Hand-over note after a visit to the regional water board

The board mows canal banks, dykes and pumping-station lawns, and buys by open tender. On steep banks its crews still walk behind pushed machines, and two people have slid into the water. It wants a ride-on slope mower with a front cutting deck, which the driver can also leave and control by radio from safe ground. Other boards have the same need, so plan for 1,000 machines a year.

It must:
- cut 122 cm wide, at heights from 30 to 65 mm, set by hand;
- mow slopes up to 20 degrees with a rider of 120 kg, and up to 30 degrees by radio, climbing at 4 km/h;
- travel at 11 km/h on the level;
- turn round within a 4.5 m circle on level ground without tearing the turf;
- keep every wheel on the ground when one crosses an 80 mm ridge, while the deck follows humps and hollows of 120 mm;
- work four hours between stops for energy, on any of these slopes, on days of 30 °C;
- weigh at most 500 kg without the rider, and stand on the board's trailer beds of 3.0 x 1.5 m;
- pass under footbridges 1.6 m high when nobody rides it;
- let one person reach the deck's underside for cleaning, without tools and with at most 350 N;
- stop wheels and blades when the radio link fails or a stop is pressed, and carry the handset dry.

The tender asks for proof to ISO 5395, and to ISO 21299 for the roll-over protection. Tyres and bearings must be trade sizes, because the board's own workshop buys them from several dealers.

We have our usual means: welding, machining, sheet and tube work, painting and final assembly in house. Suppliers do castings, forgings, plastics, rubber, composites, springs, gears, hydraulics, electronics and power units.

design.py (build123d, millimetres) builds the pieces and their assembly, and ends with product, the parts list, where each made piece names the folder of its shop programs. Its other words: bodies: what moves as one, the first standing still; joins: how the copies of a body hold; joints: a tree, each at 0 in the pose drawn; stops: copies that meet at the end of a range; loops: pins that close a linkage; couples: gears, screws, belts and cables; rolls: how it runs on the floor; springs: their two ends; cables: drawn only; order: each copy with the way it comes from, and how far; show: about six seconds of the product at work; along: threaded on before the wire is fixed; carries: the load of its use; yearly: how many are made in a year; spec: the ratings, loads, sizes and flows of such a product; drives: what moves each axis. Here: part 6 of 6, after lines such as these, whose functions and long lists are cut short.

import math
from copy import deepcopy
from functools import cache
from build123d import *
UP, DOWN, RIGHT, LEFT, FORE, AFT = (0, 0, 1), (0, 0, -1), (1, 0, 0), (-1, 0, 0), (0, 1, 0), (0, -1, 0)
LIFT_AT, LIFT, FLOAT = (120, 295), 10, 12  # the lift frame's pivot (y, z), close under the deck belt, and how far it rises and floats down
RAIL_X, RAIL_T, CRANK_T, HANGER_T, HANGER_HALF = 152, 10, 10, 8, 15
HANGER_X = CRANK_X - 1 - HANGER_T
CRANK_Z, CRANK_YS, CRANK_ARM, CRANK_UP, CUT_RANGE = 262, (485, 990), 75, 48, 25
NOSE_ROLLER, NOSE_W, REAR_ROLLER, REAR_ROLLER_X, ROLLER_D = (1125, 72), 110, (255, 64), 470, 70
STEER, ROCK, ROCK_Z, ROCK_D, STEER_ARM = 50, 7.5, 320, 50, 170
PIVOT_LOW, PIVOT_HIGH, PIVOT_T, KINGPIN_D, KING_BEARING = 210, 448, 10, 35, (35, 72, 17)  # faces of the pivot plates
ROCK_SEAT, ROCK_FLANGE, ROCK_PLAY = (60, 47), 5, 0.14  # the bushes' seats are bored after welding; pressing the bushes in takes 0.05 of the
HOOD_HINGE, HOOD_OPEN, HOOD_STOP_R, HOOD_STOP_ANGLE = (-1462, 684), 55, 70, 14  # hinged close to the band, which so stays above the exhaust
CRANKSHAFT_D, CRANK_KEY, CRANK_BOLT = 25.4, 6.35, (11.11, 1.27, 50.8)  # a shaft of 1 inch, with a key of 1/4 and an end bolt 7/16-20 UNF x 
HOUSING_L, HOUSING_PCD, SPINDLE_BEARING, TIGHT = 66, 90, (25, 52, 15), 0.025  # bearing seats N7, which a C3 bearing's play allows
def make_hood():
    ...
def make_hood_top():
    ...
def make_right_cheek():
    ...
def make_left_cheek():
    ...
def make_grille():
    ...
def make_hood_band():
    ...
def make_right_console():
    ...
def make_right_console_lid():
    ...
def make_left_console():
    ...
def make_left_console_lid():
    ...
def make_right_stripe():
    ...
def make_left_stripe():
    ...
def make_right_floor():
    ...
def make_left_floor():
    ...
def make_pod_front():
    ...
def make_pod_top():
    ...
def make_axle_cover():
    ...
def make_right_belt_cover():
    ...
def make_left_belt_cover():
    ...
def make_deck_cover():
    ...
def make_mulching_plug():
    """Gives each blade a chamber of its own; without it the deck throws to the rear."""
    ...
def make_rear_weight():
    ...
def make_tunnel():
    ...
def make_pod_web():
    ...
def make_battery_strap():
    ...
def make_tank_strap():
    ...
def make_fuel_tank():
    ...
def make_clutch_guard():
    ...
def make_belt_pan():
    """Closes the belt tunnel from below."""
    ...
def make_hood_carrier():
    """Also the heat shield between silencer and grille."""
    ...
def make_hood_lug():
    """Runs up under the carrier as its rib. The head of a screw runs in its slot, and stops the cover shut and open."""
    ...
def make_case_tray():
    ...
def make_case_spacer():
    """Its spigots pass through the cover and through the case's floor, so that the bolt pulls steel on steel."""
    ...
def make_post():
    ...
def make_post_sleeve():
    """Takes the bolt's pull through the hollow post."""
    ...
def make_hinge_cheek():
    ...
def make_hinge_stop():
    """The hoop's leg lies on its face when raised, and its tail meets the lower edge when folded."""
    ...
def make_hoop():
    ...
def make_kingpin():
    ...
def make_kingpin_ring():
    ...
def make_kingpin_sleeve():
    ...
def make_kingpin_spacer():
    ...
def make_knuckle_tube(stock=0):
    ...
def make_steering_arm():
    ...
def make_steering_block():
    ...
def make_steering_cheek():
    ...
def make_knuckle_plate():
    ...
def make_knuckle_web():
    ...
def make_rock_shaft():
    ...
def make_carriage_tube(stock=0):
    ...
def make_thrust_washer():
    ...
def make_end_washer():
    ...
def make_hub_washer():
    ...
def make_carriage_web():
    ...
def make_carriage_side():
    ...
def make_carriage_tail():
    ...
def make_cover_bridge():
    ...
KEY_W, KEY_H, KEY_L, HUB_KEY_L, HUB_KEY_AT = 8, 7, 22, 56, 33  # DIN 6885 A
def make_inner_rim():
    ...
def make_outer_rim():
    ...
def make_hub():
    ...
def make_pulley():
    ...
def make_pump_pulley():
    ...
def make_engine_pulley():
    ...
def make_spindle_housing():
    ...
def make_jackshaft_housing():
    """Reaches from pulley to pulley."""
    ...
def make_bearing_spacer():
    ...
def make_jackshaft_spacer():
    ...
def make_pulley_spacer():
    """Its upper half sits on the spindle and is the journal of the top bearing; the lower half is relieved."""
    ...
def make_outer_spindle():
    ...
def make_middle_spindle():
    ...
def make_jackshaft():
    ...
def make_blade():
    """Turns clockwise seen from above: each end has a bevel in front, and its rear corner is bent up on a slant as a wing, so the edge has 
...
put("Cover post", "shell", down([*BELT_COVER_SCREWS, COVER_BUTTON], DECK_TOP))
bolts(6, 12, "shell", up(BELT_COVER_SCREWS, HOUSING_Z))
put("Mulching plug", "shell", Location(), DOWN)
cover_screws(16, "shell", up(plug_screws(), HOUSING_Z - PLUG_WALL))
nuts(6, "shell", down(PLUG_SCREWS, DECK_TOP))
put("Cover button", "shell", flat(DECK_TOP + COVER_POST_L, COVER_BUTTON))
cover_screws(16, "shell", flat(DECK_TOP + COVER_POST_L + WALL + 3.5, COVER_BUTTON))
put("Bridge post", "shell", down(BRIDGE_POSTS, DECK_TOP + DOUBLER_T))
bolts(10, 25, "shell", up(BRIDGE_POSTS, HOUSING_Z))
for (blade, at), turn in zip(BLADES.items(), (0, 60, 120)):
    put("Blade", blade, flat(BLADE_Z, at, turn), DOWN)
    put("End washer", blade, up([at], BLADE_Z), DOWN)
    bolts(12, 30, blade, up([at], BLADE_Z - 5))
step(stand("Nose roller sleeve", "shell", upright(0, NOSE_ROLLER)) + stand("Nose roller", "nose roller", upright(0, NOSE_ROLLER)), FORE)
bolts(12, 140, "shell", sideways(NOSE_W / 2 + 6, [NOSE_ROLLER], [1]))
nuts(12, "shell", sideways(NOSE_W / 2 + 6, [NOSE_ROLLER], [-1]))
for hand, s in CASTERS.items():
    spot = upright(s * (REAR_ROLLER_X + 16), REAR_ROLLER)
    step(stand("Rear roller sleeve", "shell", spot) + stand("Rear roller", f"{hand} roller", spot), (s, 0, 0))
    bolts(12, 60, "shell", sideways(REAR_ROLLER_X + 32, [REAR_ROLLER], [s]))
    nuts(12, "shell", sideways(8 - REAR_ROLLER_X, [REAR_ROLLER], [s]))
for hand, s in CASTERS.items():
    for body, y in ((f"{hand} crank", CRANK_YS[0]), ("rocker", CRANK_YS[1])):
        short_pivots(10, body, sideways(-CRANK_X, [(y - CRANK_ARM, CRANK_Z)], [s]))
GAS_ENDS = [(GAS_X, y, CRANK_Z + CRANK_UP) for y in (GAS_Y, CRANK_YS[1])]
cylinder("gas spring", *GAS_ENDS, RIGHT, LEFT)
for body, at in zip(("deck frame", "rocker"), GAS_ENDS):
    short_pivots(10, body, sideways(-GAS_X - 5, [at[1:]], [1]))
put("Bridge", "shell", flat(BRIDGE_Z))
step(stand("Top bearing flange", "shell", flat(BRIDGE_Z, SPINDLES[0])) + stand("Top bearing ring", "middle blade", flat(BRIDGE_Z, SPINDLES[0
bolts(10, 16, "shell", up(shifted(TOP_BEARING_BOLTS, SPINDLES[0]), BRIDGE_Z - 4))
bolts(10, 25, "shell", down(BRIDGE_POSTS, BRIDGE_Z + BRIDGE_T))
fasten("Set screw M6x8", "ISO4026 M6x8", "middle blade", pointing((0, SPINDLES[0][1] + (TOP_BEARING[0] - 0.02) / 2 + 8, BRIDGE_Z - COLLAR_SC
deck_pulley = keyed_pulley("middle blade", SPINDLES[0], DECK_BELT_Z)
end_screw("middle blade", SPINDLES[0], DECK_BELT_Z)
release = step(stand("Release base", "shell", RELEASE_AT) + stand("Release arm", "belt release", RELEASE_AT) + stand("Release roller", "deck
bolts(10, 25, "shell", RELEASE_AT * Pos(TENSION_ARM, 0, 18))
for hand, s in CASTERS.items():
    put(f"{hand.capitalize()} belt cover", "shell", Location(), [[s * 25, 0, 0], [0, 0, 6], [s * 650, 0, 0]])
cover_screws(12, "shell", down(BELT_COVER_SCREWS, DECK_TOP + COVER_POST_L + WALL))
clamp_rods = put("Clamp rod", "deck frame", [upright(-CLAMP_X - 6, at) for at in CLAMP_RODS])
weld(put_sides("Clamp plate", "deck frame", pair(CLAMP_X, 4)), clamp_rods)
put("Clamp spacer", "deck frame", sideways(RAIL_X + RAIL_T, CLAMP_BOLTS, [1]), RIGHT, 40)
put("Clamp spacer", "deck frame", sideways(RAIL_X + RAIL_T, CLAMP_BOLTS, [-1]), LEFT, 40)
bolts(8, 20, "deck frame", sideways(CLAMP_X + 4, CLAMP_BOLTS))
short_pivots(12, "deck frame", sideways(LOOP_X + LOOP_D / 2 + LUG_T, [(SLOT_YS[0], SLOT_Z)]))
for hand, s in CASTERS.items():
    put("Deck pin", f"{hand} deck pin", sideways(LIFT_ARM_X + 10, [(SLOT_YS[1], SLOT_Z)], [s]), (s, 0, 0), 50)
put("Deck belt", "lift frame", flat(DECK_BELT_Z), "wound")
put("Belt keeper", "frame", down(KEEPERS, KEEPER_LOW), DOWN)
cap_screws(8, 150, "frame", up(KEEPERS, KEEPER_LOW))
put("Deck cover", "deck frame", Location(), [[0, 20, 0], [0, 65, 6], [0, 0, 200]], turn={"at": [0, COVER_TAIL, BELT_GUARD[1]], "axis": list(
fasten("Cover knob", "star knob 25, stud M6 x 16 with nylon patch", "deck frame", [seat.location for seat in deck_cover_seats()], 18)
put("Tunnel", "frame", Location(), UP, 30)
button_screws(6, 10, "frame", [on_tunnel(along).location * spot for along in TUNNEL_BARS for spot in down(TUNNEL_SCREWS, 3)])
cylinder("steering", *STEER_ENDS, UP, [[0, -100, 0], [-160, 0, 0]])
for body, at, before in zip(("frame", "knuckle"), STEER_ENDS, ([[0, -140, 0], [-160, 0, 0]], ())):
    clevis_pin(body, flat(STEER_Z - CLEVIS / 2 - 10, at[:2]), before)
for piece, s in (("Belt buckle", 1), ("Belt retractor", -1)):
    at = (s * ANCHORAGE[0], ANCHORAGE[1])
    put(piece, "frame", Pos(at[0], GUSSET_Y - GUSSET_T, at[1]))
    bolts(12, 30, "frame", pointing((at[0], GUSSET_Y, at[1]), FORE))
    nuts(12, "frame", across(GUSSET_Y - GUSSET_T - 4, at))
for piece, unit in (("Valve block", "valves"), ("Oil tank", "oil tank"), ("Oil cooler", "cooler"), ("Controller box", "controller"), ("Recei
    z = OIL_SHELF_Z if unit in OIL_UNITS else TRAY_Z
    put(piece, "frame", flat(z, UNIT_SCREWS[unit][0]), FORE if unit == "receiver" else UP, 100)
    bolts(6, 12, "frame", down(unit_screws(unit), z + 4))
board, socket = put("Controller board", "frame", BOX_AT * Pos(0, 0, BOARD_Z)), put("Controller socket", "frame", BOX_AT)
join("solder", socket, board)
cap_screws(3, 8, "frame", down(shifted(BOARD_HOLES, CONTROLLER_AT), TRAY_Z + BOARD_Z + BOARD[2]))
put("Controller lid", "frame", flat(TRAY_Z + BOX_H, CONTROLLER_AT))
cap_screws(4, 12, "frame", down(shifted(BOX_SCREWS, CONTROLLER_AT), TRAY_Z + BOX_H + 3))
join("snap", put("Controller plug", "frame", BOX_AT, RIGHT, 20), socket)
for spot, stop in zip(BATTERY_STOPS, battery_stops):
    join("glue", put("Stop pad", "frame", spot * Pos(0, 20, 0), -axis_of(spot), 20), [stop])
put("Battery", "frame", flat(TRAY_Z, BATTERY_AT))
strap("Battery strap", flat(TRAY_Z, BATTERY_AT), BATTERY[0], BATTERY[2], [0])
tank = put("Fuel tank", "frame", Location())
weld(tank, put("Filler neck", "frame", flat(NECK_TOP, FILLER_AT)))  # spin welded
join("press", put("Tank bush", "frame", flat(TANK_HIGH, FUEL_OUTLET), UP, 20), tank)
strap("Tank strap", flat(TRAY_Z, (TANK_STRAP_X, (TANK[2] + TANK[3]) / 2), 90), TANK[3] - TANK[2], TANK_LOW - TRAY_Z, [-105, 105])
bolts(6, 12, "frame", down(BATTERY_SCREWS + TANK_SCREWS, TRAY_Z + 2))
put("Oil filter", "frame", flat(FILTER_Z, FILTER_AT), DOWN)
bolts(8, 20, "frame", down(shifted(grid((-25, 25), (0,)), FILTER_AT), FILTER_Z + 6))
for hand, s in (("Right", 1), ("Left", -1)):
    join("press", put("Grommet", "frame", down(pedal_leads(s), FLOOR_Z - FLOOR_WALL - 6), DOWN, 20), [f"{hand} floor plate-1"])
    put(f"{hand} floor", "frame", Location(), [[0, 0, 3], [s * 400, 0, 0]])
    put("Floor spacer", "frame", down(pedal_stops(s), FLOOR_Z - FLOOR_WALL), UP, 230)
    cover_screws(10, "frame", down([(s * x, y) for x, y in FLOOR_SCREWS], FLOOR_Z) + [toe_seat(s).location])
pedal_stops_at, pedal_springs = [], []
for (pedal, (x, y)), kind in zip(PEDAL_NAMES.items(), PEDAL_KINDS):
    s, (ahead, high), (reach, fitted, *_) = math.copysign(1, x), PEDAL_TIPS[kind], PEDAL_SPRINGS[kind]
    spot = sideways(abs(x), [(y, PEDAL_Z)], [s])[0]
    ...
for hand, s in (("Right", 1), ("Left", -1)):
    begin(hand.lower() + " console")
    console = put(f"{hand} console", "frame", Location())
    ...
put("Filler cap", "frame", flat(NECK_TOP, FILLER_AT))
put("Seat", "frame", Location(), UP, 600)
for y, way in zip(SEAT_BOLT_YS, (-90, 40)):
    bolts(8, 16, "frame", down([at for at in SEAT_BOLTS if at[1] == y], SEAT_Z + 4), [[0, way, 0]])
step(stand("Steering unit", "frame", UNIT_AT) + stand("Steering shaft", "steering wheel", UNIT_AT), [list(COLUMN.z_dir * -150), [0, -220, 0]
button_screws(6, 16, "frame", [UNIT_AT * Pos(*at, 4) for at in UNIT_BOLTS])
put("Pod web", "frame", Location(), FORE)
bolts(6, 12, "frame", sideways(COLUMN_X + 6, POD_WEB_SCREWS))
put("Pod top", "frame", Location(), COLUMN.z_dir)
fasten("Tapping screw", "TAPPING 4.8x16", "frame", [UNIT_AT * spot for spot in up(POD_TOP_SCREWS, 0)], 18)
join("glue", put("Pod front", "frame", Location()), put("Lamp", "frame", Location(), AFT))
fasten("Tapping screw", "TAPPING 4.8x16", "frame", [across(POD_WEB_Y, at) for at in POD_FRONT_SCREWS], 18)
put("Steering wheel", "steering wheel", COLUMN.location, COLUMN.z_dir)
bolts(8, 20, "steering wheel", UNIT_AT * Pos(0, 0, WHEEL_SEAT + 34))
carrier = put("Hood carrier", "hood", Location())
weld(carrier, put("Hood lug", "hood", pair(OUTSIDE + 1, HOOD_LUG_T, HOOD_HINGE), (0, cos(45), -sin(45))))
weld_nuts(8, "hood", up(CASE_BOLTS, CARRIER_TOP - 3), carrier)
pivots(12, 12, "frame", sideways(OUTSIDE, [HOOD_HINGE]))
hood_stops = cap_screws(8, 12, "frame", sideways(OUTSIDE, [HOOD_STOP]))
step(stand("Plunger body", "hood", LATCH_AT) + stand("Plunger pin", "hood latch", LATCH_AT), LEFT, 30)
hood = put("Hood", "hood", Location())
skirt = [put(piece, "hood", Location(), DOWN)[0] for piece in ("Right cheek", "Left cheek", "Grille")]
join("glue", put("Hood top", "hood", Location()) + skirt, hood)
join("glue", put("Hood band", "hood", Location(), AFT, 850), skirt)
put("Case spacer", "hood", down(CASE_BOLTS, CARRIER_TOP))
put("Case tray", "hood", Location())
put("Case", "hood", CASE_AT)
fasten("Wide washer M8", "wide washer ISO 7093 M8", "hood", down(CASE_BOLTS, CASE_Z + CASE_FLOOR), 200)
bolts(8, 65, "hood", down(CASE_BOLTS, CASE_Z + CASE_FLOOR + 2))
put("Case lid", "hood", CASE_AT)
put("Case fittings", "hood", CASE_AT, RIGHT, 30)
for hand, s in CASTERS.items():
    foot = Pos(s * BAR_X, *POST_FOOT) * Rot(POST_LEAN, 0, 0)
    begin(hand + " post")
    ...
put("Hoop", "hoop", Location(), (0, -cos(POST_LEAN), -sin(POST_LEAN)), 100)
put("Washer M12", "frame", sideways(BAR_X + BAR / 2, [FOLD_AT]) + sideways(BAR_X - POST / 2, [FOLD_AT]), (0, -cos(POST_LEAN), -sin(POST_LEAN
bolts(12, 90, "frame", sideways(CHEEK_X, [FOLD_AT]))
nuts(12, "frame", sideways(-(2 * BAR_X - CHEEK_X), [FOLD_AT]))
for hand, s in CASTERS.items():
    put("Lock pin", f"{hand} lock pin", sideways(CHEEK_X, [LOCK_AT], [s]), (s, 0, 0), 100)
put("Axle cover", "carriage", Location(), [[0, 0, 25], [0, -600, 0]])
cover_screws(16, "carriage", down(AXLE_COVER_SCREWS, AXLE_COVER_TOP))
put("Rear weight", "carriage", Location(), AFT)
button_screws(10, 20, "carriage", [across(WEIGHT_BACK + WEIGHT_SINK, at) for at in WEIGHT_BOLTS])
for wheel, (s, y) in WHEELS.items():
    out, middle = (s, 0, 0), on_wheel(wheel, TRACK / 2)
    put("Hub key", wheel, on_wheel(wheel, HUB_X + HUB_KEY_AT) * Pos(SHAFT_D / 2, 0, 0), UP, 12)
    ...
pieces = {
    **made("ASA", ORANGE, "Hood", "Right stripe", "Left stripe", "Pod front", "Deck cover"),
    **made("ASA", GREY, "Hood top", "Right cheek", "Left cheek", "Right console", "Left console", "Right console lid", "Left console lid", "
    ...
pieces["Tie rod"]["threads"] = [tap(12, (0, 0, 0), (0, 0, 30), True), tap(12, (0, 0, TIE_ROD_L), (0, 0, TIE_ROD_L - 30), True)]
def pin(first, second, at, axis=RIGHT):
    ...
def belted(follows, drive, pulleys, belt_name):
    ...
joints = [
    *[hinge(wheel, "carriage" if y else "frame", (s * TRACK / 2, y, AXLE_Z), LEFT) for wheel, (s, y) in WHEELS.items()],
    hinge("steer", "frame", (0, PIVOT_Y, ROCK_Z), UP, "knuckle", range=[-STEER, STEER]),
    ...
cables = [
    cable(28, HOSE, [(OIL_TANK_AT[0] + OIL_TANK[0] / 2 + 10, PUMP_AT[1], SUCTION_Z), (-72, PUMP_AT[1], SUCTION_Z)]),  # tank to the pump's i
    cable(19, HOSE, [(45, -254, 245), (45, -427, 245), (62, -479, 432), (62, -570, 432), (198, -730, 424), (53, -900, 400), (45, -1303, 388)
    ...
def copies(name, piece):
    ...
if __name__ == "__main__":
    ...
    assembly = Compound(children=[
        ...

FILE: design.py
        *copies("Frame grommet", make_frame_grommet()),  # Frame grommet
        *copies("Right edge trim", make_right_edge_trim()),  # Right edge trim
        *copies("Left edge trim", make_left_edge_trim()),  # Left edge trim
        *copies("Tube plug", make_tube_plug()),  # Tube plug
        *copies("Bolt M8x12", make_bolt(8, 12)),  # Bolt M8x12
        *copies("Jackshaft housing", make_jackshaft_housing()),  # Jackshaft housing
        *copies("Spindle bearing outer ring", make_outer_ring(*SPINDLE_BEARING)),  # Spindle bearing outer ring
        *copies("Spindle bearing inner ring", make_inner_ring(*SPINDLE_BEARING)),  # Spindle bearing inner ring
        *copies("Jackshaft spacer", make_jackshaft_spacer()),  # Jackshaft spacer
        *copies("Jackshaft", make_jackshaft()),  # Jackshaft
        *copies("Bolt M8x20", make_bolt(8, 20)),  # Bolt M8x20
        *copies("Key", make_key()),  # Key
        *copies("Pulley", make_pulley()),  # Pulley
        *copies("Hub washer", make_hub_washer()),  # Hub washer
        *copies("Bolt M10x25", make_bolt(10, 25)),  # Bolt M10x25
        *copies("Tensioner", make_tensioner()),  # Tensioner
        *copies("Tensioner roller", make_belt_roller()),  # Tensioner roller
        *copies("Bolt M10x30", make_bolt(10, 30)),  # Bolt M10x30
        *copies("Silencer", make_silencer()),  # Silencer
        *copies("Exhaust gasket", make_exhaust_gasket()),  # Exhaust gasket
        *copies("Cap screw M8x25", make_cap_screw(8, 25)),  # Cap screw M8x25
        *copies("Nut M8", make_nut(8)),  # Nut M8
        *copies("Engine", make_engine()),  # Engine
        *copies("Crankshaft", make_crankshaft()),  # Crankshaft
        *copies("Pump", make_pump()),  # Pump
        *copies("Pump shaft", make_pump_shaft()),  # Pump shaft
        *copies("Bolt M10x35", make_bolt(10, 35)),  # Bolt M10x35
        *copies("Nut M10", make_nut(10)),  # Nut M10
        *copies("Pump pulley", make_pump_pulley()),  # Pump pulley
        *copies("Engine key", make_key(KEY_L, CRANK_KEY, CRANK_KEY)),  # Engine key
        *copies("Engine pulley", make_engine_pulley()),  # Engine pulley
        *copies("Pump belt", make_pump_belt()),  # Pump belt
        *copies("Clutch rotor", make_clutch_rotor()),  # Clutch rotor
        *copies("Clutch field", make_clutch_field()),  # Clutch field
        *copies("Clutch bolt", make_clutch_bolt()),  # Clutch bolt
        *copies("Tunnel belt", make_tunnel_belt()),  # Tunnel belt
        *copies("Clutch guard", make_clutch_guard()),  # Clutch guard
        *copies("Belt pan", make_belt_pan()),  # Belt pan
        *copies("Button screw M8x16", make_button_screw(8, 16)),  # Button screw M8x16
        *copies("Button screw M6x10", make_button_screw(6, 10)),  # Button screw M6x10
        *copies("Knuckle tube", make_knuckle_tube()),  # Knuckle tube
        *copies("Knuckle plate", make_knuckle_plate()),  # Knuckle plate
        *copies("Knuckle web", make_knuckle_web()),  # Knuckle web
        *copies("Rock shaft", make_rock_shaft()),  # Rock shaft
        *copies("Steering arm", make_steering_arm()),  # Steering arm
        *copies("Steering block", make_steering_block()),  # Steering block
        *copies("Steering cheek", make_steering_cheek()),  # Steering cheek
        *copies("Kingpin bearing outer ring", make_outer_ring(*KING_BEARING)),  # Kingpin bearing outer ring
        *copies("Kingpin bearing inner ring", make_inner_ring(*KING_BEARING)),  # Kingpin bearing inner ring
        *copies("Kingpin spacer", make_kingpin_spacer()),  # Kingpin spacer
        *copies("Kingpin ring", make_kingpin_ring()),  # Kingpin ring
        *copies("Kingpin", make_kingpin()),  # Kingpin
        *copies("Kingpin sleeve", make_kingpin_sleeve()),  # Kingpin sleeve
        *copies("End washer", make_end_washer()),  # End washer
        *copies("Bolt M12x30", make_bolt(12, 30)),  # Bolt M12x30
        *copies("Carriage tube", make_carriage_tube()),  # Carriage tube
        *copies("Carriage web", make_carriage_web()),  # Carriage web
        *copies("Carriage side", make_carriage_side()),  # Carriage side
        *copies("Cover bridge", make_cover_bridge()),  # Cover bridge
        *copies("Carriage tail", make_carriage_tail()),  # Carriage tail
        *copies("Rock bush", make_bush(ROCK_D, 60.06, 45, 70, ROCK_FLANGE)),  # Rock bush
        *copies("Thrust washer", make_thrust_washer()),  # Thrust washer
        *copies("Lift barrel", make_barrel(230)),  # Lift barrel
        *copies("Lift rod", make_piston_rod(200)),  # Lift rod
        *copies("Shoulder screw 16x40", make_shoulder_screw(16, 40)),  # Shoulder screw 16x40
        *copies("Washer M12", make_washer(12)),  # Washer M12
        *copies("Nut M12", make_nut(12)),  # Nut M12
        *copies("Axle shaft", make_axle_shaft()),  # Axle shaft
        *copies("Axle", make_axle()),  # Axle
        *copies("Bolt M12x25", make_bolt(12, 25)),  # Bolt M12x25
        *copies("Lift beam", make_lift_beam()),  # Lift beam
        *copies("Lift lever", make_lift_lever()),  # Lift lever
        *copies("Lift arm", make_lift_arm()),  # Lift arm
        *copies("Lift ear", make_lift_ear()),  # Lift ear
        *copies("Cap screw M8x10", make_cap_screw(8, 10)),  # Cap screw M8x10
        *copies("Shoulder screw 16x12", make_shoulder_screw(16, 12)),  # Shoulder screw 16x12
        *copies("Jam nut M12", make_jam_nut(12)),  # Jam nut M12
        *copies("Deck beam", make_deck_beam()),  # Deck beam
        *copies("Deck loop", make_deck_loop()),  # Deck loop
        *copies("Rail", make_rail()),  # Rail
        *copies("Rear deck lug", make_rear_deck_lug()),  # Rear deck lug
        *copies("Front deck lug", make_front_deck_lug()),  # Front deck lug
        *copies("Cross flat", make_cross_flat()),  # Cross flat
        *copies("Belt guard", make_belt_guard()),  # Belt guard
        *copies("Cover base", make_cover_base()),  # Cover base
        *copies("Spring lug", make_spring_lug()),  # Spring lug
        *copies("Caster plate", make_caster_plate()),  # Caster plate
        *copies("Caster sleeve", make_caster_sleeve()),  # Caster sleeve
        *copies("Caster bush", make_bush(20.04, 26.05, 20, 34, 3)),  # Caster bush
        *copies("Caster crown", make_caster_crown()),  # Caster crown
        *copies("Caster stem", make_caster_stem()),  # Caster stem
        *copies("Caster cheek", make_caster_cheek()),  # Caster cheek
        *copies("Caster wheel sleeve", make_wheel_sleeve(FORK_W)),  # Caster wheel sleeve
        *copies("Caster wheel", make_caster_wheel()),  # Caster wheel
        *copies("Bolt M12x110", make_bolt(12, 110)),  # Bolt M12x110
        *copies("Rocker shaft", make_rocker_shaft()),  # Rocker shaft
        *copies("Spring lever", make_spring_lever()),  # Spring lever
        *copies("Front crank", make_front_crank()),  # Front crank
        *copies("Height lever", make_height_lever()),  # Height lever
        *copies("Pivot screw 12x12", make_pivot_screw(12, 12)),  # Pivot screw 12x12
        *copies("Grip", make_grip()),  # Grip
        *copies("Plunger body", make_plunger_body()),  # Plunger body
        *copies("Plunger pin", make_plunger_pin()),  # Plunger pin
        *copies("Rear crank", make_rear_crank()),  # Rear crank
        *copies("Tie rod", make_tie_rod()),  # Tie rod
        *copies("Rod end", make_rod_end()),  # Rod end
        *copies("Pivot screw 12x16", make_pivot_screw(12, 16)),  # Pivot screw 12x16
        *copies("Deck shell", make_deck_shell()),  # Deck shell
        *copies("Hanger", make_hanger()),  # Hanger
        *copies("Nose lug", make_nose_lug()),  # Nose lug
        *copies("Roller lug", make_roller_lug()),  # Roller lug
        *copies("Bumper", make_bumper()),  # Bumper

        *copies("Bumper plate", make_bumper_plate()),  # Bumper plate
        *copies("Doubler", make_doubler()),  # Doubler
        *copies("Spindle housing", make_spindle_housing()),  # Spindle housing
        *copies("Bearing spacer", make_bearing_spacer()),  # Bearing spacer
        *copies("Middle spindle", make_middle_spindle()),  # Middle spindle
        *copies("Outer spindle", make_outer_spindle()),  # Outer spindle
        *copies("Bolt M8x16", make_bolt(8, 16)),  # Bolt M8x16
        *copies("Idler stud", make_idler_stud()),  # Idler stud
        *copies("Idler roller", make_belt_roller()),  # Idler roller
        *copies("Bolt M10x65", make_bolt(10, 65)),  # Bolt M10x65
        *copies("Blade belt", make_blade_belt()),  # Blade belt
        *copies("Pulley spacer", make_pulley_spacer()),  # Pulley spacer
        *copies("Cover post", make_cover_post()),  # Cover post
        *copies("Bolt M6x12", make_bolt(6, 12)),  # Bolt M6x12
        *copies("Mulching plug", make_mulching_plug()),  # Mulching plug
        *copies("Cover screw M6x16", make_cover_screw(6, 16)),  # Cover screw M6x16
        *copies("Nut M6", make_nut(6)),  # Nut M6
        *copies("Cover button", make_cover_button()),  # Cover button
        *copies("Bridge post", make_bridge_post()),  # Bridge post
        *copies("Right belt cover", make_right_belt_cover()),  # Right belt cover
        *copies("Left belt cover", make_left_belt_cover()),  # Left belt cover
        *copies("Cover screw M6x12", make_cover_screw(6, 12)),  # Cover screw M6x12
        *copies("Blade", make_blade()),  # Blade
        *copies("Nose roller sleeve", make_wheel_sleeve(NOSE_W)),  # Nose roller sleeve
        *copies("Nose roller", make_roller(NOSE_W)),  # Nose roller
        *copies("Bolt M12x140", make_bolt(12, 140)),  # Bolt M12x140
        *copies("Rear roller sleeve", make_wheel_sleeve(32)),  # Rear roller sleeve
        *copies("Rear roller", make_roller(32)),  # Rear roller
        *copies("Bolt M12x60", make_bolt(12, 60)),  # Bolt M12x60
        *copies("Pivot screw 12x10", make_pivot_screw(12, 10)),  # Pivot screw 12x10
        *copies("Gas spring barrel", make_gas_spring_barrel()),  # Gas spring barrel
        *copies("Gas spring rod", make_gas_spring_rod()),  # Gas spring rod
        *copies("Bridge", make_bridge()),  # Bridge
        *copies("Top bearing flange", make_top_bearing_flange()),  # Top bearing flange
        *copies("Top bearing ring", make_top_bearing_ring()),  # Top bearing ring
        *copies("Bolt M10x16", make_bolt(10, 16)),  # Bolt M10x16
        *copies("Set screw M6x8", make_set_screw(6, 8)),  # Set screw M6x8
        *copies("Release base", make_release_base()),  # Release base
        *copies("Release arm", make_release_arm()),  # Release arm
        *copies("Release roller", make_belt_roller()),  # Release roller
        *copies("Deck cover", make_deck_cover()),  # Deck cover
        *copies("Clamp rod", make_clamp_rod()),  # Clamp rod
        *copies("Clamp plate", make_clamp_plate()),  # Clamp plate
        *copies("Clamp spacer", make_clamp_spacer()),  # Clamp spacer
        *copies("Deck pin", make_lock_pin(25)),  # Deck pin
        *copies("Deck belt", make_deck_belt()),  # Deck belt
        *copies("Cap screw M8x150", make_cap_screw(8, 150)),  # Cap screw M8x150
        *copies("Cover knob", make_cover_knob()),  # Cover knob
        *copies("Tunnel", make_tunnel()),  # Tunnel
        *copies("Steering barrel", make_barrel(375)),  # Steering barrel
        *copies("Steering rod", make_piston_rod(370)),  # Steering rod
        *copies("Belt buckle", make_belt_buckle()),  # Belt buckle
        *copies("Belt retractor", make_belt_retractor()),  # Belt retractor
        *copies("Valve block", make_valve_block()),  # Valve block
        *copies("Oil tank", make_oil_tank()),  # Oil tank
        *copies("Oil cooler", make_oil_cooler()),  # Oil cooler
        *copies("Controller box", make_controller_box()),  # Controller box
        *copies("Receiver", make_receiver()),  # Receiver
        *copies("Tilt sensor", make_tilt_sensor()),  # Tilt sensor
        *copies("Fuse box", make_fuse_box()),  # Fuse box
        *copies("Controller board", make_controller_board()),  # Controller board
        *copies("Controller socket", make_controller_socket()),  # Controller socket
        *copies("Cap screw M3x8", make_cap_screw(3, 8)),  # Cap screw M3x8
        *copies("Controller lid", make_controller_lid()),  # Controller lid
        *copies("Cap screw M4x12", make_cap_screw(4, 12)),  # Cap screw M4x12
        *copies("Controller plug", make_controller_plug()),  # Controller plug
        *copies("Battery", make_battery()),  # Battery
        *copies("Strap pad", make_pad(100)),  # Strap pad
        *copies("Stop pad", make_pad(50)),  # Stop pad
        *copies("Battery strap", make_battery_strap()),  # Battery strap
        *copies("Fuel tank", make_fuel_tank()),  # Fuel tank
        *copies("Filler neck", make_filler_neck()),  # Filler neck
        *copies("Tank bush", make_tank_bush()),  # Tank bush
        *copies("Tank strap", make_tank_strap()),  # Tank strap
        *copies("Oil filter", make_oil_filter()),  # Oil filter
        *copies("Grommet", make_grommet()),  # Grommet
        *copies("Right floor", make_right_floor()),  # Right floor
        *copies("Floor spacer", make_floor_spacer()),  # Floor spacer
        *copies("Cover screw M6x10", make_cover_screw(6, 10)),  # Cover screw M6x10
        *copies("Left floor", make_left_floor()),  # Left floor
        *copies("Pedal sensor", make_pedal_sensor()),  # Pedal sensor
        *copies("Pedal shaft", make_pedal_shaft()),  # Pedal shaft
        *copies("Pedal", make_pedal()),  # Pedal
        *copies("Washer M6", make_washer(6)),  # Washer M6
        *copies("Bolt M6x16", make_bolt(6, 16)),  # Bolt M6x16
        *copies("Pedal pad", make_pedal_pad()),  # Pedal pad
        *copies("Pedal spring", make_pedal_spring("Pedal")),  # Pedal spring
        *copies("Reverse pedal", make_reverse_pedal()),  # Reverse pedal
        *copies("Reverse pedal spring", make_pedal_spring("Reverse pedal")),  # Reverse pedal spring
        *copies("Cap screw M6x16", make_cap_screw(6, 16)),  # Cap screw M6x16
        *copies("Right console", make_right_console()),  # Right console
        *copies("Right stripe", make_right_stripe()),  # Right stripe
        *copies("Right console lid", make_right_console_lid()),  # Right console lid
        *copies("Switch panel", make_switch_panel()),  # Switch panel
        *copies("Clutch knob", make_clutch_knob()),  # Clutch knob
        *copies("Stop button", make_stop_button()),  # Stop button
        *copies("Button nut", make_button_nut()),  # Button nut
        *copies("Left console", make_left_console()),  # Left console
        *copies("Left stripe", make_left_stripe()),  # Left stripe
        *copies("Left console lid", make_left_console_lid()),  # Left console lid
        *copies("Filler cap", make_filler_cap()),  # Filler cap
        *copies("Seat", make_seat()),  # Seat
        *copies("Steering unit", make_steering_unit()),  # Steering unit
        *copies("Steering shaft", make_steering_shaft()),  # Steering shaft
        *copies("Button screw M6x16", make_button_screw(6, 16)),  # Button screw M6x16
        *copies("Pod web", make_pod_web()),  # Pod web
        *copies("Pod top", make_pod_top()),  # Pod top
        *copies("Tapping screw", make_tapping_screw()),  # Tapping screw
        *copies("Pod front", make_pod_front()),  # Pod front
        *copies("Lamp", make_lamp()),  # Lamp
        *copies("Steering wheel", make_steering_wheel()),  # Steering wheel
        *copies("Hood carrier", make_hood_carrier()),  # Hood carrier
        *copies("Hood lug", make_hood_lug()),  # Hood lug
        *copies("Shoulder screw 12x12", make_shoulder_screw(12, 12)),  # Shoulder screw 12x12
        *copies("Cap screw M8x12", make_cap_screw(8, 12)),  # Cap screw M8x12
        *copies("Hood", make_hood()),  # Hood
        *copies("Right cheek", make_right_cheek()),  # Right cheek
        *copies("Left cheek", make_left_cheek()),  # Left cheek
        *copies("Grille", make_grille()),  # Grille
        *copies("Hood top", make_hood_top()),  # Hood top
        *copies("Hood band", make_hood_band()),  # Hood band
        *copies("Case spacer", make_case_spacer()),  # Case spacer
        *copies("Case tray", make_case_tray()),  # Case tray
        *copies("Case", make_case()),  # Case
        *copies("Wide washer M8", make_wide_washer()),  # Wide washer M8
        *copies("Bolt M8x65", make_bolt(8, 65)),  # Bolt M8x65
        *copies("Case lid", make_case_lid()),  # Case lid
        *copies("Case fittings", make_case_fittings()),  # Case fittings
        *copies("Post", make_post()),  # Post
        *copies("Post sleeve", make_post_sleeve()),  # Post sleeve
        *copies("Hinge cheek", make_hinge_cheek()),  # Hinge cheek
        *copies("Hinge stop", make_hinge_stop()),  # Hinge stop
        *copies("Bolt M12x70", make_bolt(12, 70)),  # Bolt M12x70
        *copies("Hoop", make_hoop()),  # Hoop
        *copies("Bolt M12x90", make_bolt(12, 90)),  # Bolt M12x90
        *copies("Lock pin", make_lock_pin(70)),  # Lock pin
        *copies("Axle cover", make_axle_cover()),  # Axle cover
        *copies("Rear weight", make_rear_weight()),  # Rear weight
        *copies("Button screw M10x20", make_button_screw(10, 20)),  # Button screw M10x20
        *copies("Hub key", make_key(HUB_KEY_L)),  # Hub key
        *copies("Hub", make_hub()),  # Hub
        *copies("Inner rim", make_inner_rim()),  # Inner rim
        *copies("Outer rim", make_outer_rim()),  # Outer rim
        *copies("Tyre valve", make_tyre_valve()),  # Tyre valve
        *copies("Tyre", make_tyre()),  # Tyre
        *copies("Bolt M12x20", make_bolt(12, 20)),  # Bolt M12x20
    ])

product = {
    "name": "Radio-controlled ride-on slope mower with front deck",
    "yearly": 1000,
    "pieces": pieces,
    "bodies": bodies,
    "joins": joins,
    "joints": joints,

    "loops": [
        pin("steering rod", "knuckle", STEER_ENDS[1], UP),
        pin("lift rod", "lift frame", LIFT_ENDS[1]),
        pin("gas spring rod", "rocker", GAS_ENDS[1]),
        *[pin(f"{hand} tie rod", f"{hand} crank", (s * ROD_X, CRANK_YS[0], CRANK_Z + CRANK_UP)) for hand, s in CASTERS.items()],
        *[pin("shell", f"{hand} crank", (s * (HANGER_X + HANGER_T / 2), CRANK_YS[0] - CRANK_ARM, CRANK_Z)) for hand, s in CASTERS.items()],
    ],
    "couples": [
        belted("pump", "crankshaft", [pump_pulley, engine_pulley], "Pump"),
        belted("jackshaft", "crankshaft", [jack_top, "Clutch rotor-1"], "Tunnel"),
        belted("middle blade", "jackshaft", [deck_pulley, jack_low], "Deck"),
        *[belted(blade, "middle blade", [blade_pulleys[blade], blade_pulleys["middle blade"]], "Blade") for blade in ("right blade", "left blade")],
    ],
    "stops": [
        *[{"joint": "rock", "at": at, "between": [webs[0], "Steering arm-1"]} for at in (-ROCK, ROCK)],
        *[{"joint": "fold", "at": at, "between": ["Hoop-1", "Hinge stop-1"]} for at in (0, 90)],
        *[{"joint": "hood", "at": at, "between": ["Hood lug-1", hood_stops[0]]} for at in (0, HOOD_OPEN)],
        *pedal_stops_at,
    ],
    "springs": pedal_springs,
    # Each axle has one motor and a differential, and each wheel is listed with half of its torque
    "drives": [
        *[{"joint": wheel, "by": [f"Axle-{k // 2 + 1}", f"Axle shaft-{k + 1}"], "rated": 175, "peak": 260, "speed": 900, "brake": True} for k, wheel in enumerate(WHEELS)],
        {"joint": "steer", "by": ["Steering barrel-1", "Steering rod-1"], "rated": 600, "peak": 690, "speed": 30, "brake": True},
        {"joint": "lift", "by": ["Lift barrel-1", "Lift rod-1"], "rated": 800, "peak": 970, "speed": 4, "brake": True},
        {"joint": "crankshaft", "by": ["Engine-1", "Crankshaft-1"], "rated": 50, "peak": 51, "speed": 18000},
    ],
    "rolls": {"along": list(FORE), "wheels": [[wheel, f"Tyre-{k + 1}"] for k, wheel in enumerate(WHEELS)] + [[f"{hand} caster wheel", f"Caster wheel-{k + 1}"] for k, hand in enumerate(CASTERS)]},
    "cables": cables,
    "order": order,
    "show": [
        {"move": {"roll": 900, "crankshaft": 1440}, "seconds": 2, "steady": True},
        {"move": {"lift": LIFT}, "seconds": 1},
        {"move": {"steer": 40, "steering wheel": -640}, "seconds": 1},
        {"move": {"steer": -40, "steering wheel": 440}, "seconds": 1.2},
        {"move": {"steer": 0, "steering wheel": 0, "lift": 0}, "seconds": 1},
        {"move": {"roll": 1600, "crankshaft": 2880}, "seconds": 1.5, "steady": True},
    ],
    "carries": [{"on": ["Seat-1"], "newtons": 1200}],
    "spec": {"grams": 500000, "volts": 12},
}
